Subject: Palm-sized toy quadcopter with its transmitter, 300,000 sets a year

Hello,

We import toys and supply a discount chain that reopens our price every January. For next season it wants a palm-sized quadcopter with a hand-held transmitter, for ages eight and up. We need 300,000 sets a year at USD 7.00 ex works, without packing or transmitter cells. Any saving you can design in helps us in the next round.

To fit the shelf tray, the craft may take up 95 x 95 x 32 mm and the transmitter 115 x 80 x 47 mm, sticks included. The craft may weigh 27 g ready to fly and must lift 3 g more. We want four minutes of hover per charge and 25 m of range. Our existing charging lead serves one 3.7 V lithium cell through a keyed two-pole connector of 2.0 mm pitch. Power at full throttle should be about 15 W at 3.7 V.

Children will fly it into walls and drop it from 1.5 m onto tiles. A thumb may press on the craft's cover with 20 N and on a stick with 30 N, and a hand on the transmitter's face with 100 N. The propeller tips must be guarded all round. A propeller jammed in hair or carpet must not burn its motor. The pilot must be able to tell nose from tail, also at dusk.

The flight battery is changed by hand, without taking the craft apart. Our service desk posts spare motors, so fitting one must need no soldering.

The transmitter has two thumb sticks, eight function keys and a power switch. It runs on AAA cells behind a door that opens only with a tool. EN 71-1 and EN 62115 apply.

Regards,
Purchasing

The designer's answer:

**What the rotors must lift**

1. *Load per rotor.* I budget 22 g for the craft; the pieces add up to about 23.6 g. With 3 g of payload each rotor carries 26.6 / 4 = 6.7 g in hover. I want about twice that for climbing and steering.

2. *Brushed motors, direct drive.* The 95 mm limit would allow geared propellers of about 37 mm, but they need four gear pairs with extra shafts and bearings. Brushless motors need six transistors each, 24 against 4. The price rules out both. I press the propeller straight onto a bought 6 x 15 mm coreless motor. Brushes wear, so the motor must be easy to change.

3. *Propeller and motor together.* A four-bladed 31 mm propeller turns in a 32.9 mm bore, with about 1 mm at the tip. The motor gives 0.69 mN m per ampere. At 1 A, less friction, 0.64 mN m is left, which should turn the propeller at 35,000 rpm for 14 g of thrust (estimate, to be tested). That takes 3,665 rad/s x 0.69 mV s + 1 A x 1.2 ohm = 3.7 V, so full thrust is there only while the cell holds its nominal voltage. Loaded hover, at about 24,000 rpm and 0.49 A, needs only 2.3 V.

4. *Jammed propeller.* Straight on the cell a blocked motor draws 3.7 / 1.2 = 3.1 A through a plug rated at 1 A. The controller reads a shunt under each transistor, limits the mean current to 1 A and stops all four motors after 0.2 s of stall.

**One moulding that guards, carries and lands**

5. *Ducts as structure.* Open arms with clip-on guards would be more pieces and would put every knock into the clips. I make ducts, struts, motor sleeves, battery cradle and board posts as one frame. Rotor centres on a 46 mm square and 37 mm lips give 83 mm across.

6. *Polypropylene.* It bends where ABS cracks, and it is lighter: the same frame would weigh about 15% more in ABS.

7. *Struts.* Three struts hold each duct. The two narrow ones have keels 2.4 mm deep against knocks; the wide one, 2.3 x 1.7 mm, has the motor leads under it. A 20 N thumb at the centre puts 5 N on each duct. If the wide strut took all of it, held at both ends, 5 N x 9 mm / 2 on a section modulus of 1.1 mm³ is 20 MPa. That is below polypropylene's yield, but not by much. A thumb on the nose puts about 10 N on each front duct, and the same sum gives 41 MPa, above yield. So the share that the keeled struts take has to be worked out before release, and the wide strut deepened if it is too small.

8. *Motor seat.* The sleeve runs down to the floor as the landing foot. Its bore clears the 6 mm can, and four ribs grip it by 0.08 mm on diameter. I expect 15 to 25 N to move the motor, against 0.14 N of thrust. A blade through the window and the lead slot in the foot pushes a worn motor out.

**Changing the battery without opening the craft**

9. *Cell underneath.* On top, the cover would come off at every change and wear its snaps. The 26 x 17 x 7.5 mm cell cannot lie level with the ducts, since its corner is 17.6 mm from a rotor axis and the lip's radius is 18.5 mm. It slides in from the rear below them, 5.8 mm above the floor, and a sprung finger catches it.

10. *Power socket.* It sits in a nest over the rear bar, mouth to the rear. A fin behind it takes the push of the plug and two jaws take the pull, so the solder joints do not. The battery's 2.0 mm plug fits the craft and is meant to fit the charging lead.

11. *Board and cover.* The board fills the star between the ducts, above the cell, with 0.3 mm to each lip. Motor plugs enter from below. The ABS canopy snaps onto two side pegs, which saves screws. Its flat nose and tail fin show direction by day; two blue lights in front and two red behind are meant for dusk. A 30 mm wire, a quarter wave at 2.4 GHz, lies under it.

**A transmitter that takes the thumb's sideways force in its case**

12. *One board for all controls.* Separate boards for sticks and keys would need wiring between them. One board hangs from the front shell above a bay for three AAA cells.

13. *Stick stops.* Left to the bought module, 30 N at 17.8 mm puts 534 N mm on its small pivots. Instead the cap's neck meets the case window at 25 degrees, before the module's own gate at 30. The edge takes 30 x 17.8 / 12.5 = 43 N, and the pivot the difference, 13 N.

14. *Keys and cell door.* Buttons and slider sit loose on their switches and are trapped by flanges, so they need no fasteners. The cell door has two tabs and one screw.

**How the pieces are made**

- At 300,000 sets all plastic pieces are injection moulded; the deep walls of frame, canopy and shells have draft.
- Frame, PP: no slides. Floor straps lie between roof straps, so the mould halves pass each other.
- Canopy, ABS: one slide for the eye in each tab.
- Propellers, PA6, two of each hand: gated on the hub's axis for balance.
- Shells, door, buttons and slider, ABS: two-plate moulds.
- Stick caps, ABS: two slides, for the space under the thumb pad.
- Boards: FR4, 0.8 mm in the craft and 1.6 mm in the transmitter.
- Bought: motors, battery, connectors, stick modules, switches, indicator, cell contacts, screws.

**Assembly**

1. Feed each motor's plug through its foot and press the motor in; the two hands go on opposite diagonals.
2. Lower the board and power socket together, with the leads on their saddle, and drive four screws.
3. Run the motor leads under the wide struts and plug them in.
4. Press on the propellers, backing up the motors, then snap on the canopy.
5. Slide in the battery and plug it in.
6. Solder the transmitter's controls to its board and push on the stick caps.
7. Drop buttons and slider into the front shell and screw the board over them.
8. Press the contacts into the rear shell and solder their leads. Plug the open halves together side by side, then close them with four screws.
9. Load the cells, hook in the door and drive its screw.

**Service**

- Battery: unplug it and pull it out to the rear.
- Motor: unplug it, pull off the propeller, push the motor up and press in the new one. No soldering.

**Check against the brief**

- Craft size: met, 83 x 83 x 28 mm of 95 x 95 x 32 mm.
- Transmitter size: met, about 104 x 72 x 42 mm with a stick tilted, of 115 x 80 x 47 mm.
- Craft mass: met by estimate, about 23.6 g of 27 g.
- 3 g payload: to be tested; 56 g of estimated thrust against 26.6 g.
- Hover time: to be tested; 150 mAh / 1.82 A = 4.9 minutes if the cell gives its full capacity.
- Range: to be tested.
- Power: met at 3.7 V, 4.06 A x 3.7 V = 15.0 W. At the same current a fresh 4.2 V cell gives 17 W.
- Charging connector: pitch and poles as asked, fit not shown. The buyer must send a lead, since its key, polarity and charging current have to suit this plug and cell.
- Thumb on cover, 20 N: to be tested, once the struts' shares are known. The canopy bears on only 0.5 mm of each lip.
- Thumb on stick, 30 N: to be tested; the case takes 43 N at the window. Straight down, all 30 N go through the pivot into the board, whose bending is still to be calculated.
- Hand on transmitter, 100 N: to be tested. Shared evenly, the front shell's four screw bosses see 25 N / 15.6 mm² = 1.6 MPa, but the face between them bends.
- Falls from 1.5 m: to be tested.
- Guarded tips: met all round. There is no grille, so a finger can still reach in from above or below; a grille would cost thrust and mass. Ducted toys of this size are sold without one, so I leave it out. The pack and instructions warn to keep fingers and hair out of the ducts. Before release, blades at full speed must leave a dummy finger uncut, or the ducts get a grille.
- Jammed propeller: to be tested with the firmware.
- Nose and tail: met by day. At dusk missed in level view from behind, where the tail bar and socket hide the red lights; they show from behind and below. Before release they must move to where they show past both in level view. Above the bar only 4.5 - 3.5 = 1 mm is free between the socket and each duct lip, and below it runs the battery's way. So a place higher up has to be worked out, such as a window in the canopy's tail, with lights that shine through it to the rear and outlast the falls. The model still has the red lights in the hidden place.
- Battery change and motor change: met.
- Controls: met, two sticks, eight keys and a power switch.
- Tool-only cell door: met, one screw.
- EN 71-1 and EN 62115: to be tested.
- Price: not costed. Direct drive, brushed motors, a frame mould without slides, trapped keys and a single transmitter board serve it.
- Motor plugs: open. They run at their full 1 A rating at full throttle, and current in pulses heats them more than its mean suggests. A plug and socket with a higher rating must replace them.

design.py (build123d, millimetres) builds the pieces and their assembly, and ends with product, the parts list, where each made piece names the folder of its shop programs. Its other words: bodies: what moves as one, the first standing still; joins: how the copies of a body hold; joints: a tree, each at 0 in the pose drawn; holds_by: the pair that keeps a setting, or hand, or load; flexible: thin and springy; stops: copies that meet at the end of a range; cables: drawn only; order: each copy with the way it comes from, and how far; show: about six seconds of the product at work; beside: lies by the product; yearly: how many are made in a year; spec: the ratings, loads, sizes and flows of such a product; turn: leaves its place by turning; drives: what moves each axis; tools: tool points with their payload; balances: it walks, flies, swims or balances. Part 1 of 2:

FILE: design.py
"""Palm-sized ducted toy quadcopter and its transmitter. The nose points to -y."""
import functools
import math

from build123d import *


ON_BASE = (Align.CENTER, Align.CENTER, Align.MIN)
DRAFT = 0.7

# ---- Rotor square and ducts
ROTOR = 23  # half the side of the rotor square
DUCT_Z0, DUCT_Z1, FLARE_Z = 13.5, 20.5, 18.2
DUCT_BORE_R, DUCT_WALL, LIP_R, LIP_H = 16.45, 0.85, 18.5, 0.4
STRUT_W, STRUT_H, ARM_W = 1.6, 1.7, 2.3
KEEL_W, KEEL_H, KEEL_R = 1.4, 2.4, 14.5  # a keel under each narrow strut takes a knock on the duct
ARM_ANGLE = 240  # the wide strut that carries the leads, in the rear left duct
ROOT_W, ROOT_R, LEAD_WAY, CHEEK_Z = 3.6, 7.4, 1.7, 9
SLEEVE_R, SLEEVE_TOP, FOOT_R, FOOT_HOLE_R = 4.05, 16.7, 3.2, 2.3
SEAT_PLAY, SEAT_DRAFT = 0.08, 0.55  # the bore clears the can
SLEEVE_GRIP, GRIP_RIB_W, GRIP_LAND = 0.08, 0.9, 2.8  # only four ribs are tight on the can; the wall springs between them
ARCH_TOP, ARCH_R, SLEEVE_WINDOW_W = 8, 1, 4.2  # a blade through window and slot pushes a worn motor out by its steel rim
SLOT_W = 2.6  # lead slot opposite the window, which lets the motor's plug through

# ---- Middle of the frame
RIB_T, RIB_H = 1.1, 2.6
BRIDGE_X, TAIL_BAR_Y = 16.6, 27.5
POST, POST_D, PILOT_D, PILOT_DEPTH = 18, 3, 1.1, 3.9  # 25.5 mm board pattern turned 45 degrees
PEG_Z, PEG_D, PEG_ROOT_X, PEG_TIP_X, PEG_PLAY = 17.2, 1.3, 20.4, 21.2, 0.15
CRADLE_WALL, CRADLE_PLAY = 1, 0.15
STRAP_Y0, STRAP_Y1, CRADLE_Y = 3.5, 9, 13  # the floor straps lie between the roof straps
STRAP_LEAD_IN = (1.2, 0.6)  # length and height of the slope on each strap's rear edge
CATCH_Y, CATCH_X, CATCH_W, CATCH_T, CATCH_GAP = 12.7, 5, 3.2, (1.7, 1.2), 1  # sprung finger behind the battery, thick at its root on the duct and thin at its tip
BARB_L, BARB_H, BARB_HOLD, BARB_R = 3, 1.9, 55, 0.5  # its barb: a steep face holds, a flat one leads in, and a round tip spares the pouch
SADDLE_W, LEAD_PINCH = 7.2, 0.2  # the board clamps the power leads on a saddle
NEST_W, NEST_H, NEST_PLAY, NEST_LIP = 5, 3.7, 0.1, 0.55  # the power socket's nest
STOP_H, STOP_T, FIN_L, JAW_LAP = 5.5, 0.8, 2, 0.4  # its fin and jaws, which reach above the plug's axis

# ---- Canopy
SKIN = 1
CROWN_Z, CROWN_R = 24.2, 165
WING_X, WING_LEAN, NOSE_Y, DECK_END_Y = 21.15, 6, -26.4, 26.2
FLANK_R, FLANK_LEAN = 18, 15  # the flanks stand on the duct lips
TAB_Z, TAB_HALF, TAB_TIP_HALF, CHIN_Z = 15.3, 4.2, 3.3, 18.4
PANEL_H, TAIL_Y = 0.25, 29.8
LOUVRE_Y, LOUVRE_PITCH, LOUVRE_W, LOUVRE_L, LOUVRE_DEPTH = -22.1, 1.9, 3.8, 1.2, 0.5
GRILLE, GRILLE_DEPTH = (4.6, 5.9), 0.2  # the sunk field in which the louvres lie
COCKPIT_HOLE_Y, COCKPIT_HOLE_D = -4.9, 1
FEATURE_Z = 22.4  # cockpit and shoulders rise from this level, under the deck
COCKPIT = [(-16.8, 2.6, 23.9), (-13.5, 4.2, 25.6), (-9.5, 5.3, 26.9), (-5, 5.9, 27.7), (-1, 5.9, 28.0)]  # y, half width, top
SPINE = [(-1.6, 1.9, 27.6), (8, 1.6, 26.8), (18, 1.3, 25.6), (TAIL_Y, 0.9, 24.0)]  # y, half width of the ridge, top
SPINE_LEAN, SPINE_DEPTH = 36, 4.8
SHOULDER = [(-3.6, 5.3, 25.9, 9.7, 24.4), (2, 5.3, 26.4, 8.9, 24.4), (10.6, 4.9, 24.7, 5.8, 24.2)]  # y, ridge x and z, eave x and z
CHEEK = [(-11.5, 3.5, 23.6, 7.5, 23.3), (-9, 4.2, 24.9, 9, 23.6), (-3.2, 4.2, 25.6, 9.4, 23.9)]  # the facets ahead of the shoulders
PANEL = [(18.2, 6), (17.6, 1.5), (15.8, -1.8), (13.2, -2.9), (10.8, -1.6), (9.6, 1.5)]

# ---- Propeller, from the underside of its hub
PROP_Z, HUB_R, HUB_H, HUB_SIDE_H = 17.5, 2.8, 5.3, 2.8
HUB_WALL, HUB_BOSS_R, HUB_ROOM_H, HUB_GRIP, HUB_RELIEF = 0.7, 1.15, 2.6, 0.09, 0.08
HUB_GATE_D, HUB_DIMPLE_D, HUB_DIMPLE_H = 0.6, 1.6, 0.3  # the gate lies on the axis, in a dimple
BLADES, BLADE_T, BLADE_EDGE_T, CAMBER = 4, 0.7, 0.5, 0.05
BLADE = [(1.9, -1.7, 0.5, 1.5, 2.8), (4.0, -2.4, 0.0, 2.1, 3.3), (7.0, -2.5, -0.1, 2.9, 3.4), (11.0, -2.2, 0.4, 2.6, 2.8), (15.4, -1.7, 0.9, 1.7, 2.0)]  # radius, trailing edge y and z, leading edge y and z

# ---- Coreless motor 6 x 15, from the front face of its can
MOTOR_Z, MOTOR_D, MOTOR_L, SHAFT_D, SHAFT_OUT = 16.8, 6, 15, 0.8, 4.5
CAN_WALL, CAN_FRONT, NOSE_H, TUBE_D, TUBE_END = 0.25, 0.5, 0.3, 1.9, -10.7
BUSH_D, BUSH_L, MAGNET_D, COIL_D, COIL_BORE, COIL_TOP = 1.4, 1.5, 4.2, 5.2, 4.5, -1.2
DISC_Z, DISC_T, COMMUTATOR_D, COMMUTATOR_L = -11.8, 0.9, 1.4, 1.6
CAP_Z, CAP_H, CAP_FLOOR, BRUSH_T, BRUSH_POST_R = -14.6, 2.3, 0.8, 0.12, 1.9

# ---- Flight board, battery and plugs
BOARD_Z, BOARD_T, BOARD_TIP, BOARD_CLEAR, BOARD_HOLE = 18.2, 0.8, 20, 0.3, 1.6
BOARD_SCREW = (1.4, 4)
SOCKET_X, SOCKET_Y, SOCKET_PITCH = 12.6, 3.3, 1.25  # 1.25 mm two-pole wafer, under the board
SOCKET_L, SOCKET_W, SOCKET_H, SOCKET_WALL, SOCKET_FLOOR, PIN_HOLE = 4.25, 3.2, 4.2, 0.45, 1.4, 0.5
PLUG_H, PLUG_GRIP = 3.9, 0.04
POWER_PAD_X, POWER_PAD_Y, POWER_PAD_HOLE = 3, 14.2, 1
AERIAL_PAD, AERIAL_HOLE = (0, -14), 0.6
TAIL_LAMP_X, TAIL_LAMP_Y = SADDLE_W / 2 + 0.25, POST - 1
CELL_L, CELL_W, CELL_T, CELL_ROOM = 26, 17, 7.5, 0.2  # the cell's largest sizes, and the room over it
CELL_Z = DUCT_Z0 - CELL_ROOM - CELL_T
LEAD_D, LEAD_ENTRY, MOTOR_LEAD_D = 1, 1.8, 0.5
POWER_SOCKET_Y, POWER_Z, POWER_PITCH = 30, 18, 2  # mouth of the 2.0 mm two-pole socket; it faces the rear under the tail, above the cell's way
POWER_PLUG = (5.8, 3.6, 6.5)
POWER_SOCKET_WALL, POWER_SOCKET_H, POWER_ENTRY = 0.6, 7.5, 4.5
POWER_PLUG_Y = POWER_SOCKET_Y + POWER_PLUG[2] - POWER_ENTRY
CELL_VOLTS, MOTOR_OHMS, MOTOR_AMPS = 3.7, 1.2, 1  # the winding, and the mean current to which the controller limits it

# ---- Transmitter, in its own frame: z out of its face from its back, y away from the pilot, origin between the sticks
TX_AT, TX_TURN = (-100, 52), -38
TX_WALL, TX_RIM_WALL, SEAM_Z, FACE_Z, LIP_RISE, LIP_PLAY = 1.6, 2.3, 14.5, 27.5, 1.4, 0.15  # thickness
OUTLINE = [  # right half: x and y of the rim, then how far the face and the back lie inside it
    (0, 28.4, 3.5, 5), (7, 27.9, 3.5, 5), (13.3, 26.3, 2.6, 3.4), (18.5, 27.1, 3.2, 4), (24, 27.7, 3.6, 4), (30, 26.8, 3.8, 4.5),
    (36, 22.8, 4.4, 5), (40, 15.8, 5.5, 6.5), (44, 7.4, 6.5, 7.5), (47.6, -1.2, 7.5, 8), (50.6, -10.5, 9, 8), (52, -22, 9.5, 7),
    (51.2, -32, 8.2, 5.5), (47.6, -40.5, 6.8, 4.5), (41.3, -43.9, 6.6, 4.5), (34.5, -41.4, 6, 4.5), (28.5, -36.2, 5.5, 4.5),
    (22.5, -32.6, 4.8, 4.5), (12, -31.7, 4.4, 4.5), (0, -31.6, 4.4, 4.5)]
STICK_X, STICK_TILT, WINDOW, WINDOW_R = 28.5, 25, 19, 6.5
MOUND = [(15.8, 27.3), (13.4, 30.5), (10, 33.1)]  # radius and z: foot, belly, top
MOUND_INSIDE = [(14.2, 26.6), (12.1, 29.5), (9, 31.9)]
DOME_R, DOME_WALL, DOME_SKIRT, PAD_R, PAD_Z, PAD_H, PAD_RIBS = 11.8, 1.1, 78, 7.5, 14.8, 3, 20
NECK_R, NECK_WALL, CAP_BOSS_R = 4.6, 0.9, 2.9  # at full tilt the neck meets the window's edge, so that the case takes the thumb's force
BUTTONS = [(7.8, 4), (7.8, -5.2), (12.2, -13.4), (19.6, -20)]  # right half
BUTTON_D, BUTTON_PROUD = 5.6, 1.9
FLANGE_D, FLANGE_T, KEY_PLAY, KEY_FLOAT, KEY_SEAT_PLAY = 7, 1.2, 0.25, 0.4, 0.1  # the float keeps a tall switch from being held down
LAMP_Y, LAMP_D = -8, 3
SLIDER_Y, KNOB_W, KNOB_H, SLIDER_FLANGE = -21, 6.2, 4.2, (12, 6.4)
LENS_HALF, LENS_TOP, LENS_BOTTOM, LENS_H, WELL = 17.4, -13.8, -26.5, 0.6, (18, 6.2)
BROW = [(27, 29), (17, 21.3), (10, 14.3), (5.4, 9.4), (0, 7.8)]  # the V-shaped step
BROW_DEPTH, EMBLEM_Y, EMBLEM_D, EMBLEM_BORE = 0.6, 15.7, 11, 8.8
GRIP_SEAM = [(53, -11.5), (46.5, -15.5), (43.5, -22)]
SHELL_SCREWS, BOARD_SCREWS = [(25, 20), (41, -30)], [(15, 13), (30, -19.5)]  # right half
TX_SCREW, BOSS_D, TX_PILOT_D, TX_HOLE_D, WELL_D = (2.2, 6.5), 4.8, 1.7, 2.4, 4.8
TX_BOARD_Z, TX_BOARD_T = 16.6, 1.6
TX_BOARD_TOP = TX_BOARD_Z + TX_BOARD_T
TX_BOARD = [(14, 21.5), (19, 16), (32, 16), (38.5, 6), (38.5, -21), (34, -25.5)]  # right half
TX_AERIAL_PAD, CELL_SOCKET_AT, TX_LEAD_D = (0, 19.6), (34, -12.5), 0.8  # the cells' socket hangs under the board, beside the bay
CLIP_X, CLIP_Y, CLIP = (-19, 0, 21), -13.4, (2.4, 1, 1.4)  # pairs of lugs keep the black lead on the bay's roof, between the keys' pins
SOUNDER_AT, VENT_D, VENT_PITCH = (-32.5, -11.7), 1.8, 3.2  # sounder under the board, and its holes in the back
MODULE_W, MODULE_H, PIVOT_H, POT_T, POT_W, STEM, STEM_TOP, STEM_SEAT = 12, 9.5, 5.5, 2.6, 8.6, (4, 3), 13.5, 7.5
MODULE_TILT, MODULE_TURNS = 30, (0, 180)  # the right module is turned, so that its potentiometers face away from the plus tag
PIVOT_Z = TX_BOARD_TOP + PIVOT_H
TACT_W, TACT_BODY_H, TACT_H, TACT_BUTTON_D, TACT_PINS, TACT_TRAVEL = 6, 3.5, 9.5, 3.5, (6.5, 4.5), 0.25
SLIDE_BODY, SLIDE_LEVER, SLIDE_TRAVEL, SLIDE_PINS, SLIDE_LEGS = (8.6, 4.4, 4.5), (2, 1.5, 4), 2, 2, 8.2
LEAD_HOLE, LEG_HOLE, LEG_OUT, LAMP_PITCH, POT_PITCH = 1, 1.4, 2.6, 2.54, 2.5
AAA_D, AAA_L, AAA_PIP, AAA_PITCH, AAA_Z = 10.3, 44.3, 1.2, 10.9, 6.9
BAY_Y, BAY_HALF_L, BAY_HALF_W, BAY_TOP, BAY_WALL = -3, 25.5, 16.5, 12.2, 1.2  # bay for three AAA cells
DOOR_T, DOOR_LAP, DOOR_PLAY, DOOR_EAR_R, DOOR_TAB_X, DOOR_TAB_W = 1.4, 1.5, 0.2, 3.8, 12, 6
NOTCH_X, NOTCH_W, NOTCH_OUT, NOTCH_IN, NOTCH_DEPTH = 9.5, 8, 2.2, 0.4, 1.9  # nail notch beside the door's ear
DOOR_LIP, DOOR_LIP_IN = 1, 1.3  # the door is thinned over it
DOOR_SCREW_Y, DOOR_SCREW_Z = BAY_Y + BAY_HALF_W + 4.2, 2
CONTACT_T, CONTACT_SLOT, CONTACT_BUTTON, LUG_W, LUG_H, TAG_W, TAG_Y = 0.3, 1, 1, 3.6, 5, 2, 2
DIVIDER_T, DIVIDER_OUT, CONTACT_PLAY = 1.2, 1.4, 0.15  # walls give each contact a pocket of its own
CONTACT_BITE = 0.05
SPRING_WIRE, SPRING_R, SPRING_TURNS, SPRING_PRESS = 0.5, (3, 1.6), 4, 0.4


def tan(degrees):
    return math.tan(math.radians(degrees))


def rotor_places():
    """Front left, front right, rear right, rear left."""
    return [(ROTOR, -ROTOR), (-ROTOR, -ROTOR), (-ROTOR, ROTOR), (ROTOR, ROTOR)]


def post_places():
    return [(POST, 0), (0, POST), (-POST, 0), (0, -POST)]


def across(y):
    """The plane across the craft at y, with x and z as its own x and y."""
    return Plane.XZ.offset(-y)


def polygon_face(plane, points):
    return Face(Wire.make_polygon([plane.from_local_coords(p) for p in points]))


# ======================================================================= Frame
def duct_bore():
    """The air passage of one duct, with its flared inlet."""
    low = DUCT_BORE_R - (FLARE_Z - DUCT_Z0 + 1) * tan(1)
    with BuildPart() as bore:
        with BuildSketch(Plane.XZ):
            with BuildLine():
                throat = Line((low, DUCT_Z0 - 1), (DUCT_BORE_R, FLARE_Z))
                flare = TangentArc(throat @ 1, (LIP_R - 0.7, DUCT_Z1), tangent=throat % 1)
                Polyline(flare @ 1, (LIP_R - 0.7, DUCT_Z1 + 1), (0, DUCT_Z1 + 1), (0, DUCT_Z0 - 1), throat @ 0)
            make_face()
        revolve(axis=Axis.Z)
    return bore.part


def duct_outside():
    waist, foot = DUCT_BORE_R + DUCT_WALL, DUCT_BORE_R + DUCT_WALL - (FLARE_Z - DUCT_Z0) * tan(1)
    with BuildPart() as duct:
        with BuildSketch(Plane.XZ):
            with BuildLine():
                wall = Line((foot, DUCT_Z0), (waist, FLARE_Z - 0.2))
                flare = TangentArc(wall @ 1, (LIP_R, DUCT_Z1 - LIP_H), tangent=wall % 1)
                Polyline(flare @ 1, (LIP_R, DUCT_Z1), (0, DUCT_Z1), (0, DUCT_Z0), wall @ 0)
            make_face()
        revolve(axis=Axis.Z)
    return duct.part


def lip_shadow():
    """The ring of room under a duct's lip, where ribs rise as webs so that the mould opens."""
    top = DUCT_Z1 - LIP_H / 2
    return Solid.make_cone(LIP_R + 0.05 + (top - DUCT_Z0) * tan(DRAFT), LIP_R + 0.05, top - DUCT_Z0, Plane.XY.offset(DUCT_Z0))


def motor_mount():
    """Sleeve, foot and three struts, on the axis of the rear left duct."""
    seat, reach = MOTOR_Z - MOTOR_L, DUCT_BORE_R + 0.3
    bore, low = (MOTOR_D + SEAT_PLAY) / 2, SLEEVE_R - (DUCT_Z0 - seat) * tan(0.6)
    with BuildPart() as mount:
        with BuildSketch(Plane.XY.offset(DUCT_Z0)):
            with PolarLocations(reach / 2, 3):
                Rectangle(reach, STRUT_W)
            with PolarLocations(reach / 2, 1, ARM_ANGLE):
                Rectangle(reach, ARM_W)
        extrude(amount=STRUT_H)
        with BuildPart(mode=Mode.PRIVATE) as keel:
            with BuildSketch(Plane.XZ):
                Polygon((0, DUCT_Z0), (0, DUCT_Z0 - KEEL_H), (SLEEVE_R + 1, DUCT_Z0 - KEEL_H), (KEEL_R, DUCT_Z0), align=None)
            extrude(amount=KEEL_W / 2, both=True)
            with BuildSketch(Plane.XY.offset(DUCT_Z0)):
                Rectangle(2 * reach, KEEL_W)
            extrude(amount=-KEEL_H, taper=1, mode=Mode.INTERSECT)
        with PolarLocations(0, 2, ARM_ANGLE + 120, 240):
            add(keel.part)
        with BuildPart(mode=Mode.PRIVATE) as root:  # two cheeks guide the leads under the wide strut
            with Locations((ROOT_R / 2, 0, DUCT_Z0)):
                Box(ROOT_R, ROOT_W, STRUT_H, align=ON_BASE)
            with BuildSketch(Plane.XY.offset(DUCT_Z0)):
                with Locations((ROOT_R / 2, 0)), GridLocations(0, (ROOT_W + LEAD_WAY) / 2, 1, 2):
                    Rectangle(ROOT_R, (ROOT_W - LEAD_WAY) / 2)
            extrude(amount=CHEEK_Z - DUCT_Z0, taper=DRAFT)
            with BuildSketch(Plane.XZ):
                Polygon((SLEEVE_R - 0.5, CHEEK_Z - 0.5), (ROOT_R + 1, CHEEK_Z - 0.5), (ROOT_R + 1, DUCT_Z0), align=None)
            extrude(amount=ROOT_W, both=True, mode=Mode.SUBTRACT)
        add(root.part, rotation=(0, 0, ARM_ANGLE))
        with BuildSketch(Plane.XY.offset(DUCT_Z0)):
            with PolarLocations((SLEEVE_R + ROOT_R) / 2 - 0.2, 1, ARM_ANGLE):
                Rectangle(LEAD_WAY, LEAD_WAY - 0.2)
        extrude(amount=STRUT_H, mode=Mode.SUBTRACT)
        with BuildSketch(Plane.XZ):
            with BuildLine():
                side = Polyline((0, 0), (0, SLEEVE_TOP), (SLEEVE_R - 0.06, SLEEVE_TOP), (SLEEVE_R, DUCT_Z0), (low, seat))
                foot = TangentArc((low, seat), (FOOT_R, 0), tangent=side % 1)
                Line(foot @ 1, (0, 0))
            make_face()
        revolve(axis=Axis.Z)
        with BuildSketch(Plane.XZ):  # bore for the 6 mm can, with its lead-in and its stop
            mouth = bore + (SLEEVE_TOP - 0.4 - seat) * tan(SEAT_DRAFT)
            Polygon((0, 0), (FOOT_HOLE_R, 0), (FOOT_HOLE_R, seat), (bore, seat), (mouth, SLEEVE_TOP - 0.4), (mouth + 0.2, SLEEVE_TOP), (0, SLEEVE_TOP), align=None)
        revolve(axis=Axis.Z, mode=Mode.SUBTRACT)
        add(grip_ribs(seat, seat), rotation=(0, 0, ARM_ANGLE + 90))  # on the jaws, and over the arches: a motor goes in or out with 15 to 25 N
        add(grip_ribs(ARCH_TOP - ARCH_R, ARCH_TOP), rotation=(0, 0, ARM_ANGLE))
        add(sleeve_arch(SLOT_W), rotation=(0, 0, ARM_ANGLE), mode=Mode.SUBTRACT)
        add(sleeve_arch(SLEEVE_WINDOW_W), rotation=(0, 0, ARM_ANGLE + 180), mode=Mode.SUBTRACT)
    return mount.part


def grip_ribs(foot, land):
    """Two ribs in the sleeve's bore, face to face. Their crests have an upright land, and draft above it."""
    crest, top, mouth = (MOTOR_D - SLEEVE_GRIP) / 2, land + GRIP_LAND, SLEEVE_TOP - 1.2
    with BuildPart() as ribs:
        with BuildSketch(Plane.XY.offset(foot)):
            Rectangle(MOTOR_D + 1, GRIP_RIB_W)
        extrude(amount=SLEEVE_TOP - foot, taper=DRAFT)
        with BuildSketch(Plane.XZ):
            Polygon((0, foot), (crest, foot), (crest, top), (crest + (mouth - top) * tan(SEAT_DRAFT), mouth), (MOTOR_D / 2 + 0.4, SLEEVE_TOP), (0, SLEEVE_TOP), align=None)
        revolve(axis=Axis.Z, mode=Mode.SUBTRACT)
    return ribs.part


def sleeve_arch(width):
    """An opening through the sleeve's wall, open at the foot."""
    with BuildPart() as arch:
        with BuildSketch(Plane.YZ) as section:
            Trapezoid(width, ARCH_TOP, 89, align=(Align.CENTER, Align.MIN))
            fillet(section.vertices().group_by(Axis.Y)[-1], ARCH_R)
        extrude(amount=SLEEVE_R + 0.5)
    return arch.part


def cradle_pocket(y0, y1, z, height):
    """Room for the battery between y0 and y1, widening from the strap at z."""
    half, grown = CELL_W / 2 + CRADLE_PLAY, abs(height) * tan(DRAFT)
    return Solid.extrude(polygon_face(across(y0), [(-half, z), (half, z), (half + grown, z + height), (-half - grown, z + height)]), (0, y1 - y0, 0))


def cradle_openings():
    """The pockets that open upward, over the floor straps."""
    return [cradle_pocket(y0, y1, CELL_Z, DUCT_Z0 + CRADLE_WALL - CELL_Z) for y0, y1 in ((STRAP_Y0, STRAP_Y1), (-STRAP_Y1, -STRAP_Y0))]


def battery_cradle():
    floor, half = CELL_Z - CRADLE_WALL, CELL_W / 2 + CRADLE_PLAY + CRADLE_WALL + 0.12
    with BuildPart() as cradle:
        with BuildSketch(across(-CRADLE_Y)):
            grown = (DUCT_Z0 - floor) * tan(DRAFT)
            Polygon((-half, floor), (half, floor), (half + grown, DUCT_Z0), (half + grown, DUCT_Z0 + CRADLE_WALL), (-half - grown, DUCT_Z0 + CRADLE_WALL), (-half - grown, DUCT_Z0), align=None)
        extrude(amount=-2 * CRADLE_Y)
        add(cradle_openings(), mode=Mode.SUBTRACT)
        for y0, y1 in ((-CRADLE_Y, -STRAP_Y1), (-STRAP_Y0, STRAP_Y0), (STRAP_Y1, CRADLE_Y)):
            add(cradle_pocket(y0, y1, DUCT_Z0, floor - DUCT_Z0), mode=Mode.SUBTRACT)
        with BuildSketch(Plane.YZ):  # the walls are cut back under the roof straps
            for side in (1, -1):
                Polygon(*[(side * (STRAP_Y1 + 0.3), floor), (side * CRADLE_Y, floor), (side * CRADLE_Y, DUCT_Z0 - 2), (side * (STRAP_Y1 + 1.2), DUCT_Z0 - 4)][::side], align=None)
            Polygon((0.3 - STRAP_Y0, floor), (STRAP_Y0 - 0.3, floor), (STRAP_Y0 - 0.9, DUCT_Z0 - 3.5), (0.9 - STRAP_Y0, DUCT_Z0 - 3.5), align=None)
        extrude(amount=CELL_W, both=True, mode=Mode.SUBTRACT)
        roof_end, inside = CATCH_Y - CATCH_GAP, CELL_W / 2 + CRADLE_PLAY
        with Locations((0, roof_end, DUCT_Z0)):  # the rear roof strap ends short of the catch
            Box(2 * inside, CRADLE_Y, CRADLE_WALL, align=(Align.CENTER, Align.MIN, Align.MIN), mode=Mode.SUBTRACT)
        with BuildSketch(Plane.YZ):  # lead-ins
            run, rise = STRAP_LEAD_IN
            for y in (STRAP_Y1, -STRAP_Y0):
                Polygon((y - run, CELL_Z), (y, CELL_Z - rise), (y, CELL_Z), align=None)
            for y in (roof_end, STRAP_Y0, -STRAP_Y1):
                Polygon((y - run, DUCT_Z0), (y, DUCT_Z0), (y, DUCT_Z0 + rise), align=None)
        extrude(amount=inside, both=True, mode=Mode.SUBTRACT)
        with Locations((0, -CELL_L / 2 - RIB_T / 2, DUCT_Z0 - 2.5)):  # the battery's stop
            Box(6, RIB_T, 2.5 + CRADLE_WALL, align=ON_BASE)
    return cradle.part


def battery_catch():
    """A finger across the cell's end. A cell 7 to 7.5 thick lifts it 0.9 to 1.4 mm, goes in with 3 to 5 N and is pulled out with 4 to 9 N."""
    root, tip = CATCH_T
    with BuildPart() as catch:
        with BuildSketch(across(CATCH_Y)):
            with Locations((0, DUCT_Z0)):
                Polygon((-CATCH_X, 0), (CELL_W / 2 + 1, 0), (CELL_W / 2 + 1, root), (CATCH_X, root), (-CATCH_X, tip), align=None)
        extrude(amount=-CATCH_W)
        with BuildSketch(Plane.YZ.offset(-CATCH_X)) as barb:
            with Locations((CATCH_Y, DUCT_Z0)):
                Polygon((0, 0), (BARB_H / tan(BARB_HOLD), -BARB_H), (CATCH_W, 0), align=None)
            fillet(barb.vertices().sort_by(Axis.Y)[0], BARB_R)
        extrude(amount=BARB_L)
    return catch.part


def socket_nest():
    """Ribs on the tail bar. A fin between the leads takes the plug's push and two jaws on the socket's rim its pull, both on its axis, so that the socket cannot tip."""
    length, middle = POWER_SOCKET_H + 2 * NEST_PLAY, POWER_SOCKET_Y - POWER_SOCKET_H / 2
    width, jaws = POWER_PLUG[0] + 2 * (POWER_SOCKET_WALL + NEST_PLAY), middle + length / 2 - TAIL_BAR_Y
    with BuildPart() as nest:
        with BuildSketch(Plane.XY.offset(DUCT_Z0)):
            with Locations((0, (POST + middle) / 2)):
                Rectangle(RIB_T, middle - POST)
            with Locations((0, middle)):
                Rectangle(NEST_W, length + 2 * RIB_T)
                Rectangle(NEST_W - 2 * RIB_T, length, mode=Mode.SUBTRACT)
        extrude(amount=NEST_H, taper=DRAFT)
        with BuildSketch(Plane.XY.offset(DUCT_Z0)):
            with Locations((0, middle - length / 2)):
                Rectangle(STOP_T, FIN_L, align=(Align.CENTER, Align.MAX))
            with Locations((0, TAIL_BAR_Y)):
                Rectangle(width + 2 * STOP_T, jaws + STOP_T, align=(Align.CENTER, Align.MIN))
                Rectangle(width, jaws, align=(Align.CENTER, Align.MIN), mode=Mode.SUBTRACT)
                Rectangle(2 * 7, RIB_T)
        extrude(amount=STOP_H, taper=DRAFT)
        with BuildSketch(Plane.XY.offset(DUCT_Z0)):  # under the board's tip the fin runs on to the post
            with Locations((0, POST)):
                Rectangle(STOP_T, middle - length / 2 - POST, align=(Align.CENTER, Align.MIN))
        extrude(amount=BOARD_Z - DUCT_Z0, taper=DRAFT)
    return nest.part


def socket_room():
    """For the power socket, and over the nest's lip and between its jaws for its plug."""
    width, floor = POWER_PLUG[0] + 2 * (POWER_SOCKET_WALL + NEST_PLAY), POWER_Z - POWER_PLUG[1] / 2 - POWER_SOCKET_WALL
    with BuildPart() as room:
        with BuildSketch(Plane.XY.offset(floor)):
            with Locations((0, POWER_SOCKET_Y - POWER_SOCKET_H / 2)):
                Rectangle(width, POWER_SOCKET_H + 2 * NEST_PLAY)
        extrude(amount=NEST_H, taper=-DRAFT)
        with BuildSketch(Plane.XY.offset(floor + NEST_LIP)):
            with Locations((0, POWER_SOCKET_Y)):
                Rectangle(width - 2 * (NEST_PLAY + JAW_LAP), 4 * RIB_T)
        extrude(amount=NEST_H, taper=-DRAFT)
    return room.part


@functools.cache
def make_frame():
    bridges = [((BRIDGE_X, 0), RIB_T, 2 * 7.5), ((0, POST), 2 * 7, RIB_T), ((0, -POST), 2 * 7, RIB_T), ((-BRIDGE_X, 0), RIB_T, 2 * 7.5), ((0, TAIL_BAR_Y), 2 * 7, RIB_T)]
    cradle = battery_cradle()
    with BuildPart() as webs:  # where a bridge or the cradle meets a duct, a web rises to the lip
        with BuildSketch(Plane.XY.offset(DUCT_Z0)):
            for centre, width, length in bridges:
                with Locations(centre):
                    Rectangle(width, length)
        extrude(amount=DUCT_Z1 - DUCT_Z0, taper=-DRAFT)
        with BuildSketch(Plane.XY.offset(DUCT_Z0)):
            with GridLocations(0, STRAP_Y1 + CRADLE_Y, 1, 2):
                Rectangle(cradle.bounding_box().size.X, CRADLE_Y - STRAP_Y1)
            with Locations((0, CATCH_Y)):  # the catch's root
                Rectangle(CELL_W / 2 + 1, CATCH_W, align=Align.MIN)
        extrude(amount=DUCT_Z1 - DUCT_Z0, taper=-DRAFT)
        add(Compound([Pos(x, y) * lip_shadow() for x, y in rotor_places()]), mode=Mode.INTERSECT)
    with BuildPart() as pod:
        with Locations((ROTOR, ROTOR)):
            add(motor_mount())
        mirror(about=Plane.YZ)
        mirror(about=Plane.XZ)
    with BuildPart() as frame:
        with BuildSketch(Plane.XY.offset(DUCT_Z0)):
            for centre, width, length in bridges:
                with Locations(centre):
                    Rectangle(width, length)
            for angle, count, start in ((0, 2, CELL_W / 2), (-90, 1, CRADLE_Y - 2)):  # ribs from the cradle to the side and front posts
                with PolarLocations((start + POST) / 2, count, angle):
                    Rectangle(POST - start, RIB_T)
        extrude(amount=RIB_H, taper=DRAFT)
        with BuildSketch(Plane.XY.offset(DUCT_Z0)):
            with Locations((0, POST)):
                Rectangle(SADDLE_W, RIB_T)
        extrude(amount=BOARD_Z - LEAD_D + LEAD_PINCH - DUCT_Z0, taper=DRAFT)
        add(cradle)
        add(battery_catch())
        add(socket_nest())
        add(socket_room(), mode=Mode.SUBTRACT)
        add(webs.part)
        with Locations(*rotor_places()):
            add(duct_outside())
            add(duct_bore(), mode=Mode.SUBTRACT)
        add(pod.part)
        with BuildSketch(Plane.XY.offset(DUCT_Z0)):
            with Locations(*post_places()):
                Circle(POST_D / 2 + 0.05)
        extrude(amount=BOARD_Z - DUCT_Z0, taper=DRAFT)
        with BuildPart(mode=Mode.PRIVATE) as peg:  # the canopy's tab rides over the slope and snaps under it; the roots centre the canopy
            with BuildSketch(Plane.YZ.offset(POST)):
                with Locations((0, PEG_Z)):
                    Trapezoid(PEG_D + 0.3, 2.9, 90 - DRAFT, align=(Align.CENTER, Align.MAX))
            extrude(amount=PEG_ROOT_X - POST)
            with BuildSketch(Plane.YZ.offset(POST)):
                with Locations((0, PEG_Z)):
                    Circle(PEG_D / 2)
            extrude(amount=PEG_TIP_X - POST)
            with BuildSketch(Plane.XZ):
                Polygon((PEG_TIP_X, PEG_Z - 0.2), (PEG_TIP_X, PEG_Z + 1), (PEG_TIP_X - 1, PEG_Z + 1), align=None)
            extrude(amount=PEG_D, both=True, mode=Mode.SUBTRACT)
        with PolarLocations(0, 2):
            add(peg.part)
        with Locations(*[(x, y, BOARD_Z - PILOT_DEPTH) for x, y in post_places()]):
            Cone(PILOT_D / 2 - PILOT_DEPTH * tan(DRAFT) / 2, PILOT_D / 2 + PILOT_DEPTH * tan(DRAFT) / 2, PILOT_DEPTH, align=ON_BASE, mode=Mode.SUBTRACT)
    return frame.part


# ====================================================================== Canopy
def canopy_deck(wall, lift=0.0):
    """The cross-shaped deck, with arms to nose, tail and sides: a shallow crown between four concave flanks. wall: so much inside the skin."""
    z0, z1 = TAB_Z - 1 - wall, CROWN_Z + 1
    with BuildPart() as deck:
        with BuildSketch(Plane.XY.offset(z0)):
            grown = (DUCT_Z1 - z0) * tan(WING_LEAN) - wall
            with Locations((0, (NOSE_Y + DECK_END_Y) / 2)):
                Rectangle(2 * (WING_X + grown), DECK_END_Y - NOSE_Y + 2 * grown)
        extrude(amount=z1 - z0, taper=WING_LEAN)
        with Locations(Location((0, 0, CROWN_Z + lift - CROWN_R), (90, 0, 0))):
            Sphere(CROWN_R - wall, rotation=(0, 0, -90), mode=Mode.INTERSECT)
        flank = lambda z: FLANK_R + wall + (z - DUCT_Z1) * tan(FLANK_LEAN)
        with Locations(*[Location((x, y, z0), (0, 0, 0 if x > 0 else 180)) for x, y in rotor_places()]):
            Cone(flank(z0), flank(z1), z1 - z0, align=ON_BASE, mode=Mode.SUBTRACT)
    return deck.part


def cockpit(wall):
    sections = []
    for k, (y, half, top) in enumerate(COCKPIT):
        y += wall * (k == 0) - wall * (k == len(COCKPIT) - 1)
        top += wall * 0.45 * (k == 0)
        with BuildSketch(across(y)) as section:
            with BuildLine():
                w, z = half - wall * 1.05, top - wall * 1.08
                roof = Bezier((-w, FEATURE_Z), (-0.72 * w, z + (z - FEATURE_Z) / 3), (0.72 * w, z + (z - FEATURE_Z) / 3), (w, FEATURE_Z))
                Line(roof @ 1, roof @ 0)
            make_face()
        sections.append(section.sketch.face())
    return loft(sections, mode=Mode.PRIVATE)


def spine(wall):
    """The ridge behind the cockpit, which narrows and runs out as the tail fin."""
    rows = SPINE if not wall else [(SPINE[0][0] - 2, *SPINE[0][1:]), *SPINE[1:-1], (DECK_END_Y - wall - 0.5, 1.2, 24.9)]
    sections = []
    for y, half, top in rows:
        ridge, z = half - wall * 0.5, top - wall * 1.03
        base = top - SPINE_DEPTH - wall * 0.3
        foot = ridge + (z - base) * tan(SPINE_LEAN)
        sections.append(polygon_face(across(y), [(-foot, base), (foot, base), (ridge, z), (-ridge, z)]))
    return loft(sections, mode=Mode.PRIVATE)


def pods(rows, wall):
    """A pair of faceted wedges beside the cockpit."""
    sections = []
    for k, (y, ridge_x, ridge_z, eave_x, eave_z) in enumerate(rows):
        y += wall * (k == 0) - wall * (k == len(rows) - 1)
        ridge_z, eave_z, eave_x = ridge_z - 1.1 * wall, eave_z - 1.1 * wall, eave_x - 0.3 * wall
        half = [(eave_x + 0.3, FEATURE_Z - 0.7 - wall), (eave_x, eave_z), (ridge_x, ridge_z), (1, ridge_z - 0.9)]
        sections.append(polygon_face(across(y), half + [(-x, z) for x, z in half[::-1]]))
    return loft(sections, ruled=True, mode=Mode.PRIVATE)


@functools.cache
def canopy_body(wall=0.0):
    """The canopy's outer shape as one solid, or the room inside it."""
    with BuildPart() as body:
        add(canopy_deck(wall))
        if not wall:
            fillet([e for f in body.faces().filter_by(GeomType.SPHERE) for e in f.edges()], 0.35)
            with BuildPart(mode=Mode.PRIVATE) as panels:  # raised panels on the rear of the wings
                with BuildSketch(Plane.XY.offset(DUCT_Z1 + 0.5)):
                    with BuildLine():
                        edge = Spline(*PANEL)
                        Polyline(edge @ 1, (0, PANEL[-1][1]), (0, DECK_END_Y), (PANEL[0][0], DECK_END_Y), edge @ 0)
                    make_face()
                    mirror(about=Plane.YZ)
                extrude(amount=5, dir=(0, 0, 1))
                add(canopy_deck(0.45, 0.45 + PANEL_H), mode=Mode.INTERSECT)
            add(panels.part)
        add(cockpit(wall))
        add(spine(wall))
        add(pods(SHOULDER, wall))
        if wall < SKIN / 4:
            add(pods(CHEEK, wall))
    return body.part


def crown(y):
    """The plane that touches the deck's crown on the centre line at y."""
    slope = math.asin(y / CROWN_R)
    return Plane((0, y, CROWN_Z - CROWN_R * (1 - math.cos(slope))), x_dir=(1, 0, 0), z_dir=(0, math.sin(slope), math.cos(slope)))


def tail_cut():
    """The fin's underside rises toward its tip."""
    return Solid.extrude(polygon_face(Plane.YZ.offset(-8), [(DECK_END_Y - 0.3, DUCT_Z1 - 1), (TAIL_Y + 1, DUCT_Z1 - 1), (TAIL_Y + 1, DUCT_Z1 + 3.2), (DECK_END_Y - 0.3, DUCT_Z1)]), (16, 0, 0))


@functools.cache
def make_canopy():
    with BuildPart() as below:  # all that lies under the duct lips, but for the two tabs and the chin
        with Locations((0, 0, DUCT_Z1 - 10)):
            Box(80, 80, 10, align=ON_BASE)
        with BuildSketch(Plane.YZ):
            Polygon((-TAB_TIP_HALF, TAB_Z), (TAB_TIP_HALF, TAB_Z), (TAB_HALF, DUCT_Z1), (-TAB_HALF, DUCT_Z1), align=None)
        extrude(amount=40, both=True, mode=Mode.SUBTRACT)
        with BuildSketch(across(NOSE_Y + 2 * SKIN)):
            Polygon((-TAB_TIP_HALF, CHIN_Z), (TAB_TIP_HALF, CHIN_Z), (TAB_HALF, DUCT_Z1), (-TAB_HALF, DUCT_Z1), align=None)
        extrude(amount=4 * SKIN, mode=Mode.SUBTRACT)
    with BuildPart() as canopy:
        add(canopy_body())
        add(canopy_body(SKIN), mode=Mode.SUBTRACT)
        add(below.part, mode=Mode.SUBTRACT)
        add(tail_cut(), mode=Mode.SUBTRACT)
        with BuildSketch(crown(LOUVRE_Y).offset(-SKIN / 2)):  # pad behind the louvres
            Rectangle(GRILLE[0] + 1, GRILLE[1] + 0.4)
        extrude(amount=-SKIN / 2 - LOUVRE_DEPTH, taper=20)
        with BuildSketch(crown(LOUVRE_Y).offset(0.1)):
            Rectangle(*GRILLE)
        extrude(amount=-GRILLE_DEPTH - 0.1, taper=15, mode=Mode.SUBTRACT)
        with BuildSketch(crown(LOUVRE_Y).offset(0.1)):
            with GridLocations(0, LOUVRE_PITCH, 1, 3):
                Rectangle(LOUVRE_W + 0.2, LOUVRE_L + 0.2)
        extrude(amount=-LOUVRE_DEPTH - 0.1, taper=15, mode=Mode.SUBTRACT)
        with Locations((0, COCKPIT_HOLE_Y, CROWN_Z)):
            Cylinder(COCKPIT_HOLE_D / 2, 5, align=ON_BASE, mode=Mode.SUBTRACT)
        with BuildSketch(Plane.YZ):  # eyes for the frame's pegs
            with Locations((0, PEG_Z)):
                Circle(PEG_D / 2 + PEG_PLAY)
        extrude(amount=2 * WING_X, both=True, mode=Mode.SUBTRACT)
    return canopy.part


# ================================================================== Propellers
def blade_line(row, hand, lift, edge_lift):
    """Three points of a blade section's camber line, moved up by lift in the middle and edge_lift at the edges."""
    _, y0, z0, y1, z1 = row
    chord = math.hypot(y1 - y0, z1 - z0)
    upright = chord / (y1 - y0)
    return [(hand * y0, z0 + edge_lift * upright), (hand * (y0 + y1) / 2, (z0 + z1) / 2 + (CAMBER * chord + lift) * upright), (hand * y1, z1 + edge_lift * upright)]


def propeller(hand):
    """hand 1 turns anticlockwise seen from above, -1 clockwise."""
    with BuildPart() as blade:
        for row in BLADE:
            with BuildSketch(Plane.YZ.offset(row[0])):
                with BuildLine():
                    back = Spline(*blade_line(row, hand, BLADE_T / 2, BLADE_EDGE_T / 2))
                    face = Spline(*blade_line(row, hand, -BLADE_T / 2, -BLADE_EDGE_T / 2))
                    Line(back @ 0, face @ 0)
                    Line(back @ 1, face @ 1)
                make_face()
        loft()
    with BuildPart() as prop:
        with BuildSketch(Plane.XZ):
            with BuildLine():
                Polyline((0, HUB_H), (0, 0), (HUB_R, 0), (HUB_R, HUB_SIDE_H))
                Spline((HUB_R, HUB_SIDE_H), (0, HUB_H), tangents=((0, 1), (-1, 0)), tangent_scalars=(1.15, 1.15))
            make_face()
        revolve(axis=Axis.Z)
        with PolarLocations(0, BLADES):
            add(blade.part)
        with BuildSketch(Plane.XY.offset(HUB_H - HUB_DIMPLE_H)):
            Circle(HUB_DIMPLE_D / 2)
        extrude(amount=HUB_DIMPLE_H, mode=Mode.SUBTRACT)
        with Locations((0, 0, HUB_H - HUB_DIMPLE_H)):  # what is left of the gate
            Cylinder(HUB_GATE_D / 2, HUB_DIMPLE_H, align=ON_BASE)
        with BuildSketch():  # the hub is cored round its boss
            Circle(HUB_R - HUB_WALL)
            Circle(HUB_BOSS_R, mode=Mode.SUBTRACT)
        extrude(amount=HUB_ROOM_H, mode=Mode.SUBTRACT)
        with BuildSketch():  # seat for the 0.8 mm shaft, which bottoms in it: three flats crush and leave the boss unstretched
            Circle((SHAFT_D + HUB_RELIEF) / 2)
            RegularPolygon((SHAFT_D - HUB_GRIP) / 2, 3, major_radius=False, mode=Mode.INTERSECT)
        extrude(amount=MOTOR_Z + SHAFT_OUT - PROP_Z, mode=Mode.SUBTRACT)
        Cone(SHAFT_D / 2 + 0.15, SHAFT_D / 2 - 0.1, 0.4, align=ON_BASE, mode=Mode.SUBTRACT)
    return prop.part


def make_propeller_a():
    return propeller(-1)


def make_propeller_b():
    return propeller(1)


# ======================================================================= Motor
def ring(outer_d, inner_d, z0, z1):
    with BuildPart() as tube:
        with BuildSketch(Plane.XY.offset(z0)):
            Circle(outer_d / 2)
            Circle(inner_d / 2, mode=Mode.SUBTRACT)
        extrude(amount=z1 - z0)
    return tube.part


def make_motor_can():
    with BuildPart() as can:
        with Locations((0, 0, -MOTOR_L)):
            Cylinder(MOTOR_D / 2, MOTOR_L, align=ON_BASE)
        fillet(can.edges().group_by(Axis.Z)[-1], 0.4)
        with Locations((0, 0, -MOTOR_L)):
            Cylinder(MOTOR_D / 2 - CAN_WALL, MOTOR_L - CAN_FRONT, align=ON_BASE, mode=Mode.SUBTRACT)
        with Locations((0, 0, TUBE_END)):  # the tube that carries magnet and bushes
            Cylinder(TUBE_D / 2, NOSE_H - TUBE_END, align=ON_BASE)
        Hole(BUSH_D / 2)
    return can.part


def make_motor_magnet():
    return ring(MAGNET_D, TUBE_D, TUBE_END + 0.3, COIL_TOP)


def make_motor_bush():
    return ring(BUSH_D, SHAFT_D + 0.03, 0, BUSH_L)


def make_motor_end_cap():
    with BuildPart() as cap:
        with Locations((0, 0, CAP_Z)):
            Cylinder(MOTOR_D / 2 - CAN_WALL, CAP_H, align=ON_BASE)
        with Locations((0, 0, CAP_Z + CAP_FLOOR)):
            Cylinder(COIL_BORE / 2, CAP_H, align=ON_BASE, mode=Mode.SUBTRACT)
            with PolarLocations(BRUSH_POST_R + 0.1, 2):  # anchors of the brushes
                Box(0.8, 2.2, CAP_H - CAP_FLOOR, align=ON_BASE)
    return cap.part


def motor_brush(hand):
    with BuildPart() as brush:  # a leaf that trails on the commutator; hand 1 for a motor that turns anticlockwise
        with Locations((BRUSH_POST_R - 0.3, hand * (COMMUTATOR_D + BRUSH_T) / 2, DISC_Z - COMMUTATOR_L + 0.3)):
            Box(BRUSH_POST_R + 0.3, BRUSH_T, 0.6, align=(Align.MAX, Align.CENTER, Align.MIN))
    return brush.part


def make_motor_brush_a():
    return motor_brush(-1)


def make_motor_brush_b():
    return motor_brush(1)


def make_motor_shaft():
    with BuildPart() as shaft:
        with Locations((0, 0, CAP_Z + CAP_FLOOR)):
            Cylinder(SHAFT_D / 2, SHAFT_OUT - CAP_Z - CAP_FLOOR, align=ON_BASE)
        chamfer(shaft.edges().filter_by(GeomType.CIRCLE), 0.1)
    return shaft.part


def make_motor_coil():
    return ring(COIL_D, COIL_BORE, DISC_Z, COIL_TOP)


def make_motor_commutator():
    with BuildPart() as hub:
        with Locations((0, 0, DISC_Z)):
            Cylinder(COIL_BORE / 2, DISC_T, align=ON_BASE)
        with Locations((0, 0, DISC_Z - COMMUTATOR_L)):
            Cylinder(COMMUTATOR_D / 2, COMMUTATOR_L, align=ON_BASE)
        Hole(SHAFT_D / 2, 2 * MOTOR_L)
    return hub.part


# ============================================== Flight board, battery and plugs
def socket_places():
    return [(math.copysign(SOCKET_X, x), math.copysign(SOCKET_Y, y)) for x, y in rotor_places()]


def flight_board_outline():
    with BuildSketch() as outline:
        Rectangle(2 * BOARD_TIP, 2 * BOARD_TIP)
        with Locations(*rotor_places()):
            Circle(LIP_R + BOARD_CLEAR, mode=Mode.SUBTRACT)
        fillet(outline.vertices(), 2)
    return outline.sketch


def make_flight_board():
    with BuildPart() as board:
        extrude(flight_board_outline(), amount=BOARD_T)
        with Locations(*post_places()):
            Hole(BOARD_HOLE / 2)
        with Locations(*socket_places()), GridLocations(0, SOCKET_PITCH, 1, 2):
            Hole(PIN_HOLE / 2)
        with Locations((POWER_PAD_X, POWER_PAD_Y), (-POWER_PAD_X, POWER_PAD_Y)):
            Hole(POWER_PAD_HOLE / 2)
        with Locations(AERIAL_PAD):
            Hole(AERIAL_HOLE / 2)
    return board.part


def plug_outline(grip=0.0):
    """The keyed section of a 1.25 mm plug."""
    with BuildSketch() as outline:
        Rectangle(SOCKET_W - 2 * SOCKET_WALL + grip, SOCKET_L - 2 * SOCKET_WALL + grip)
        with Locations((SOCKET_W / 2 - SOCKET_WALL, 0)):
            Rectangle(2 * SOCKET_WALL, 1)
    return outline.sketch


def wafer_socket(board_t):
    with BuildPart() as socket:  # it hangs under the board, whose underside is z = 0
        with Locations((0, 0, -SOCKET_H)):
            Box(SOCKET_W, SOCKET_L, SOCKET_H, align=ON_BASE)
        extrude(Pos(0, 0, -SOCKET_H) * plug_outline(), amount=SOCKET_H - SOCKET_FLOOR, mode=Mode.SUBTRACT)
        with Locations((0, 0, -SOCKET_H + 0.8)), GridLocations(0, SOCKET_PITCH, 1, 2):
            Box(0.3, 0.3, SOCKET_H + board_t, align=ON_BASE)
    return socket.part


def make_motor_socket():
    return wafer_socket(BOARD_T)


def make_cell_socket():
    return wafer_socket(TX_BOARD_T)


def make_motor_plug():
    with BuildPart() as plug:
        extrude(Pos(0, 0, -SOCKET_FLOOR) * plug_outline(PLUG_GRIP), amount=-PLUG_H)
        with Locations((0, 0, -SOCKET_FLOOR - PLUG_H)):
            Box(SOCKET_W - 2 * SOCKET_WALL, SOCKET_L, 0.7, align=ON_BASE)
        with Locations((0, 0, -SOCKET_H + 0.6)), GridLocations(0, SOCKET_PITCH, 1, 2):
            Box(0.3, 0.3, SOCKET_H, align=ON_BASE, mode=Mode.SUBTRACT)
    return plug.part


def tapping_screw(d, length):
    """Pan-head screw for plastics, with a cross recess."""
    head_r, head_h = 0.96 * d, 0.83 * d
    with BuildPart() as screw:
        with BuildSketch(Plane.XZ):
            Polygon((0, -length), (0.1 * d, -length), (d / 2, 0.8 * d - length), (d / 2, 0), (head_r, 0), (head_r, 0.58 * head_h), (0.68 * head_r, head_h), (0, head_h), align=None)
        revolve(axis=Axis.Z)
        with BuildSketch(Plane.XY.offset(head_h)):
            Rectangle(d, 0.22 * d)
            Rectangle(0.22 * d, d)
        extrude(amount=-0.6 * head_h, mode=Mode.SUBTRACT)
    return screw.part


def make_board_screw():
    return tapping_screw(*BOARD_SCREW)


def make_battery():
    with BuildPart() as cell:
        Box(CELL_W, CELL_L, CELL_T, align=ON_BASE)
        fillet(cell.edges().filter_by(Axis.Y), 1.5)
        fillet([edge for end in cell.faces().filter_by(Axis.Y) for edge in end.edges()], 0.8)
        with BuildSketch(across(CELL_L / 2)):  # the leads end on the protection board, under the tape of this end
            with Locations((0, CELL_T / 2)), GridLocations(POWER_PITCH, 0, 2, 1):
                Circle(LEAD_D / 2)
        extrude(amount=LEAD_ENTRY, mode=Mode.SUBTRACT)
    return cell.part


def make_battery_lead():
    """From the taped end, under the socket, and round into the plug."""
    high, turn = CELL_Z + CELL_T / 2, POWER_PLUG_Y + 0.2
    with BuildPart() as lead:
        with BuildLine(Plane.YZ) as path:
            Line((CELL_L / 2 - LEAD_ENTRY, high), (turn, high))
            TangentArc((turn, high), (turn, POWER_Z), tangent=(1, 0))
            Line((turn, POWER_Z), (POWER_PLUG_Y - LEAD_ENTRY, POWER_Z))
        with BuildSketch(across(CELL_L / 2 - LEAD_ENTRY)):
            with Locations((0, high)):
                Circle(LEAD_D / 2)
        sweep(path=path.line)
    return lead.part


def power_plug_outline(grip=0.0):
    with BuildSketch() as outline:
        Rectangle(POWER_PLUG[0] + grip, POWER_PLUG[1] + grip)
        with Locations((0, POWER_PLUG[1] / 2)):
            Rectangle(1.2, 2 * POWER_SOCKET_WALL)  # key
    return outline.sketch


def make_battery_plug():
    with BuildPart() as plug:
        extrude(power_plug_outline(PLUG_GRIP), amount=POWER_PLUG[2])
        Box(POWER_PLUG[0] + 2 * POWER_SOCKET_WALL, POWER_PLUG[1], 1, align=ON_BASE)
        with Locations((0, 0, POWER_PLUG[2] - POWER_ENTRY)), GridLocations(POWER_PITCH, 0, 2, 1):
            Box(0.5, 0.5, POWER_ENTRY, align=ON_BASE, mode=Mode.SUBTRACT)
        with GridLocations(POWER_PITCH, 0, 2, 1):
            Cylinder(LEAD_D / 2 - 0.01, LEAD_ENTRY, align=ON_BASE, mode=Mode.SUBTRACT)
    return plug.part

def make_power_socket():
    with BuildPart() as socket:
        Box(POWER_PLUG[0] + 2 * POWER_SOCKET_WALL, POWER_PLUG[1] + 2 * POWER_SOCKET_WALL, POWER_SOCKET_H, align=ON_BASE)
        extrude(power_plug_outline(), amount=POWER_ENTRY, mode=Mode.SUBTRACT)
        with Locations((0, 0, 1)), GridLocations(POWER_PITCH, 0, 2, 1):
            Box(0.5, 0.5, POWER_ENTRY, align=ON_BASE)
    return socket.part


# ================================================================= Transmitter
def both_sides(points):
    return [(side * x, y) for side in (-1, 1) for x, y in points]


def shell_outline(z, inset, toward=0, share=0.0):
    """The rim at height z, drawn in by inset, and by a share of the way to the face (toward 2) or the back (3)."""
    rows = OUTLINE + [(-x, *rest) for x, *rest in OUTLINE[-2:0:-1]]
    points = []
    for k, row in enumerate(rows):
        before, after = rows[k - 1], rows[(k + 1) % len(rows)]
        inward = Vector(after[1] - before[1], before[0] - after[0]).normalized()
        points.append(Vector(row[0], row[1], z) + inward * (inset + share * (row[toward] - inset)))
    return Wire([Edge.make_spline(points, periodic=True, parameters=list(range(len(points) + 1)))])


@functools.cache
def pillow(side, wall=0.0, rim_wall=0.0):
    """The front (side 1) or rear (-1) half of the case as one solid, or the room inside it. It reaches past the seam."""
    depth = (FACE_Z - SEAM_Z if side > 0 else SEAM_Z) - wall
    start = -LIP_RISE - (1 if wall else 0)
    rows = [(start, start / depth * 0.09)] + [(depth * rise, share) for rise, share in ((0.17, 0.02), (0.42, 0.075), (0.66, 0.2), (0.84, 0.41), (0.955, 0.69), (1, 1))]
    return Solid.make_loft([shell_outline(SEAM_Z + side * height, rim_wall, 2 if side > 0 else 3, share) for height, share in rows])


def rim_prism(inset, z0, z1):
    return Solid.extrude(Face(shell_outline(z0, inset)), (0, 0, z1 - z0))


def mound(points, z0):
    foot = points[0]
    with BuildPart() as hill:
        with BuildSketch(Plane.XZ):
            with BuildLine():
                ThreePointArc(*points)
                Polyline(points[-1], (0, points[-1][1]), (0, z0), (foot[0] + (foot[1] - z0) * tan(1.5), z0), foot)
            make_face()
        revolve(axis=Axis.Z)
    return hill.part


@functools.cache
def front_room(share=1.0):
    """The room inside the front shell; with a share under 1, a body that ends within its wall."""
    with BuildPart() as room:
        add(pillow(1, TX_WALL * share, TX_RIM_WALL * share))
        with Locations((STICK_X, 0), (-STICK_X, 0)):
            add(mound([(r + 0.9 * (1 - share), z + 1.2 * (1 - share)) for r, z in MOUND_INSIDE], SEAM_Z))
    return room.part


@functools.cache
def make_front_shell():
    ceiling = FACE_Z - TX_WALL
    with BuildPart() as grooves:  # a seam across each grip
        with BuildSketch(Plane.XY.offset(SEAM_Z + 2.5)):
            with BuildLine(mode=Mode.PRIVATE) as seam:
                ThreePointArc(*GRIP_SEAM)
            SlotArc(seam.edge(), 0.6)
            mirror(about=Plane.YZ)
        extrude(amount=FACE_Z - SEAM_Z, dir=(0, 0, 1))
        add(pillow(1, 0.3, 0.3), mode=Mode.SUBTRACT)
    with BuildPart() as shell:
        add(pillow(1))
        with Locations((STICK_X, 0), (-STICK_X, 0)):
            add(mound(MOUND, SEAM_Z + 1))
        add(grooves.part, mode=Mode.SUBTRACT)
        for z, back in ((FACE_Z - BROW_DEPTH, 0.6), (FACE_Z + BROW_DEPTH, -1.8)):  # the V-shaped step, with a sloping edge
            with BuildSketch(Plane.XY.offset(z)):
                with BuildLine():
                    step = Spline(*[(x, y + back) for x, y in BROW], *[(-x, y + back) for x, y in BROW[-2::-1]])
                    Line(step @ 1, step @ 0)
                make_face()
        loft(mode=Mode.SUBTRACT)
        with Locations((0, EMBLEM_Y, FACE_Z - BROW_DEPTH)):
            Cone(EMBLEM_D / 2, EMBLEM_D / 2 - 0.4, BROW_DEPTH, align=ON_BASE)
            Cone(EMBLEM_BORE / 2 - 0.4, EMBLEM_BORE / 2, BROW_DEPTH, align=ON_BASE, mode=Mode.SUBTRACT)
        for z, less in ((FACE_Z - 0.3, 0), (FACE_Z + LENS_H, 0.9)):  # raised field round the slider
            with BuildSketch(Plane.XY.offset(z)):
                with BuildLine():
                    half, top, bottom, tip = LENS_HALF - 1.8 * less, LENS_TOP - less, LENS_BOTTOM + less, LENS_BOTTOM + 2.5
                    Spline((-half, tip), (-half / 2, top - 2.4), (0, top), (half / 2, top - 2.4), (half, tip))
                    Spline((half, tip), (half - 4, bottom + 0.4), (0, bottom), (4 - half, bottom + 0.4), (-half, tip))
                make_face()
        loft()
        with BuildSketch(Plane.XY.offset(FACE_Z)):
            with Locations((0, SLIDER_Y)):
                SlotOverall(*WELL)
        extrude(amount=LENS_H, taper=-30, mode=Mode.SUBTRACT)
        add(front_room(), mode=Mode.SUBTRACT)
        split(bisect_by=Plane.XY.offset(SEAM_Z))
        add(rim_prism(TX_RIM_WALL / 2, SEAM_Z, SEAM_Z + LIP_RISE + 2 * LIP_PLAY), mode=Mode.SUBTRACT)  # rebate for the lip
        for places, z in ((SHELL_SCREWS, SEAM_Z), (BOARD_SCREWS, TX_BOARD_TOP)):  # screw bosses
            with Locations(*[(x, y, z) for x, y in both_sides(places)]):
                Cone(BOSS_D / 2, BOSS_D / 2 + (ceiling - z) * tan(DRAFT), ceiling + 0.4 - z, align=ON_BASE)
                Cone(TX_PILOT_D / 2 + 0.04, TX_PILOT_D / 2 - 0.1, ceiling - z - 0.3, align=ON_BASE, mode=Mode.SUBTRACT)
        with BuildSketch(Plane.XY.offset(ceiling - 1)):
            with Locations(*both_sides(BUTTONS)):
                Circle(BUTTON_D / 2 + KEY_PLAY)
            with Locations((0, LAMP_Y)):
                Circle(LAMP_D / 2 + KEY_PLAY)
            with Locations((0, SLIDER_Y)):
                Rectangle(KNOB_W + SLIDE_TRAVEL + 2 * KEY_PLAY, KNOB_H + 2 * KEY_PLAY)
        extrude(amount=TX_WALL + 2, mode=Mode.SUBTRACT)
        with BuildSketch(Plane.XY.offset(FACE_Z)):
            with GridLocations(2 * STICK_X, 0, 2, 1):
                RectangleRounded(WINDOW, WINDOW, WINDOW_R)
        extrude(amount=10, mode=Mode.SUBTRACT)
    return shell.part


def door_outline(play=0.0):
    with BuildSketch() as outline:
        with Locations((0, BAY_Y)):
            RectangleRounded(2 * (BAY_HALF_L + DOOR_LAP + play), 2 * (BAY_HALF_W + DOOR_LAP + play), 1 + play)
        with Locations((0, DOOR_SCREW_Y - DOOR_EAR_R)):
            SlotCenterToCenter(2 * DOOR_EAR_R, 2 * (DOOR_EAR_R + play), rotation=90)
    return outline.sketch


def cell_rows():
    return [BAY_Y + k * AAA_PITCH for k in (-1, 0, 1)]


def tag_places():
    """Where the tags of the minus and the plus contact pass through the bay's roof."""
    return [(-BAY_HALF_L + CONTACT_SLOT / 2, cell_rows()[0] + TAG_Y), (BAY_HALF_L - CONTACT_SLOT / 2, cell_rows()[2] + TAG_Y)]


def nail_notch(under, more=0.0):
    """It reaches so far under the door's edge."""
    with BuildSketch() as notch:
        with Locations((NOTCH_X, BAY_Y + BAY_HALF_W + DOOR_LAP + (NOTCH_OUT - under) / 2)):
            RectangleRounded(NOTCH_W + 2 * more, NOTCH_OUT + under + 2 * more, 1 + more)
    return notch.sketch


def bay_block(wall):
    """The cell bay from inside the case: its box and the ledge that the door lies on."""
    with BuildPart() as block:
        with BuildSketch(Plane.XY.offset(0.5)):
            with Locations((0, BAY_Y)):
                Rectangle(2 * (BAY_HALF_L + wall + 0.15), 2 * (BAY_HALF_W + wall + 0.15))
        extrude(amount=BAY_TOP + wall - 0.5, taper=DRAFT)
        extrude(Pos(0, 0, 0.5) * door_outline(DOOR_PLAY + wall), amount=DOOR_T + wall - 0.5)
        extrude(Pos(0, 0, 0.5) * nail_notch(NOTCH_IN, wall), amount=NOTCH_DEPTH + wall - 0.5)
        with Locations((0, DOOR_SCREW_Y, 0.5)):
            Cylinder(DOOR_EAR_R - 0.8 + wall, DOOR_SCREW_Z + 1.2 + wall - 0.5, align=ON_BASE)
    return block.part


def tab_slots():
    """Openings in the bay's ledge for the door's tabs, which hook over the back wall."""
    edge = BAY_Y - BAY_HALF_W
    with BuildPart() as slots:
        with Locations(*[(x, edge - 2.2, TX_WALL) for x in (DOOR_TAB_X, -DOOR_TAB_X)]):
            Box(DOOR_TAB_W + 0.6, 5, 2, align=ON_BASE)
        with Locations(*[(x, edge - 0.7, DOOR_T) for x in (DOOR_TAB_X, -DOOR_TAB_X)]):
            Box(DOOR_TAB_W + 0.6, 2, 1, align=ON_BASE)
    return slots.part
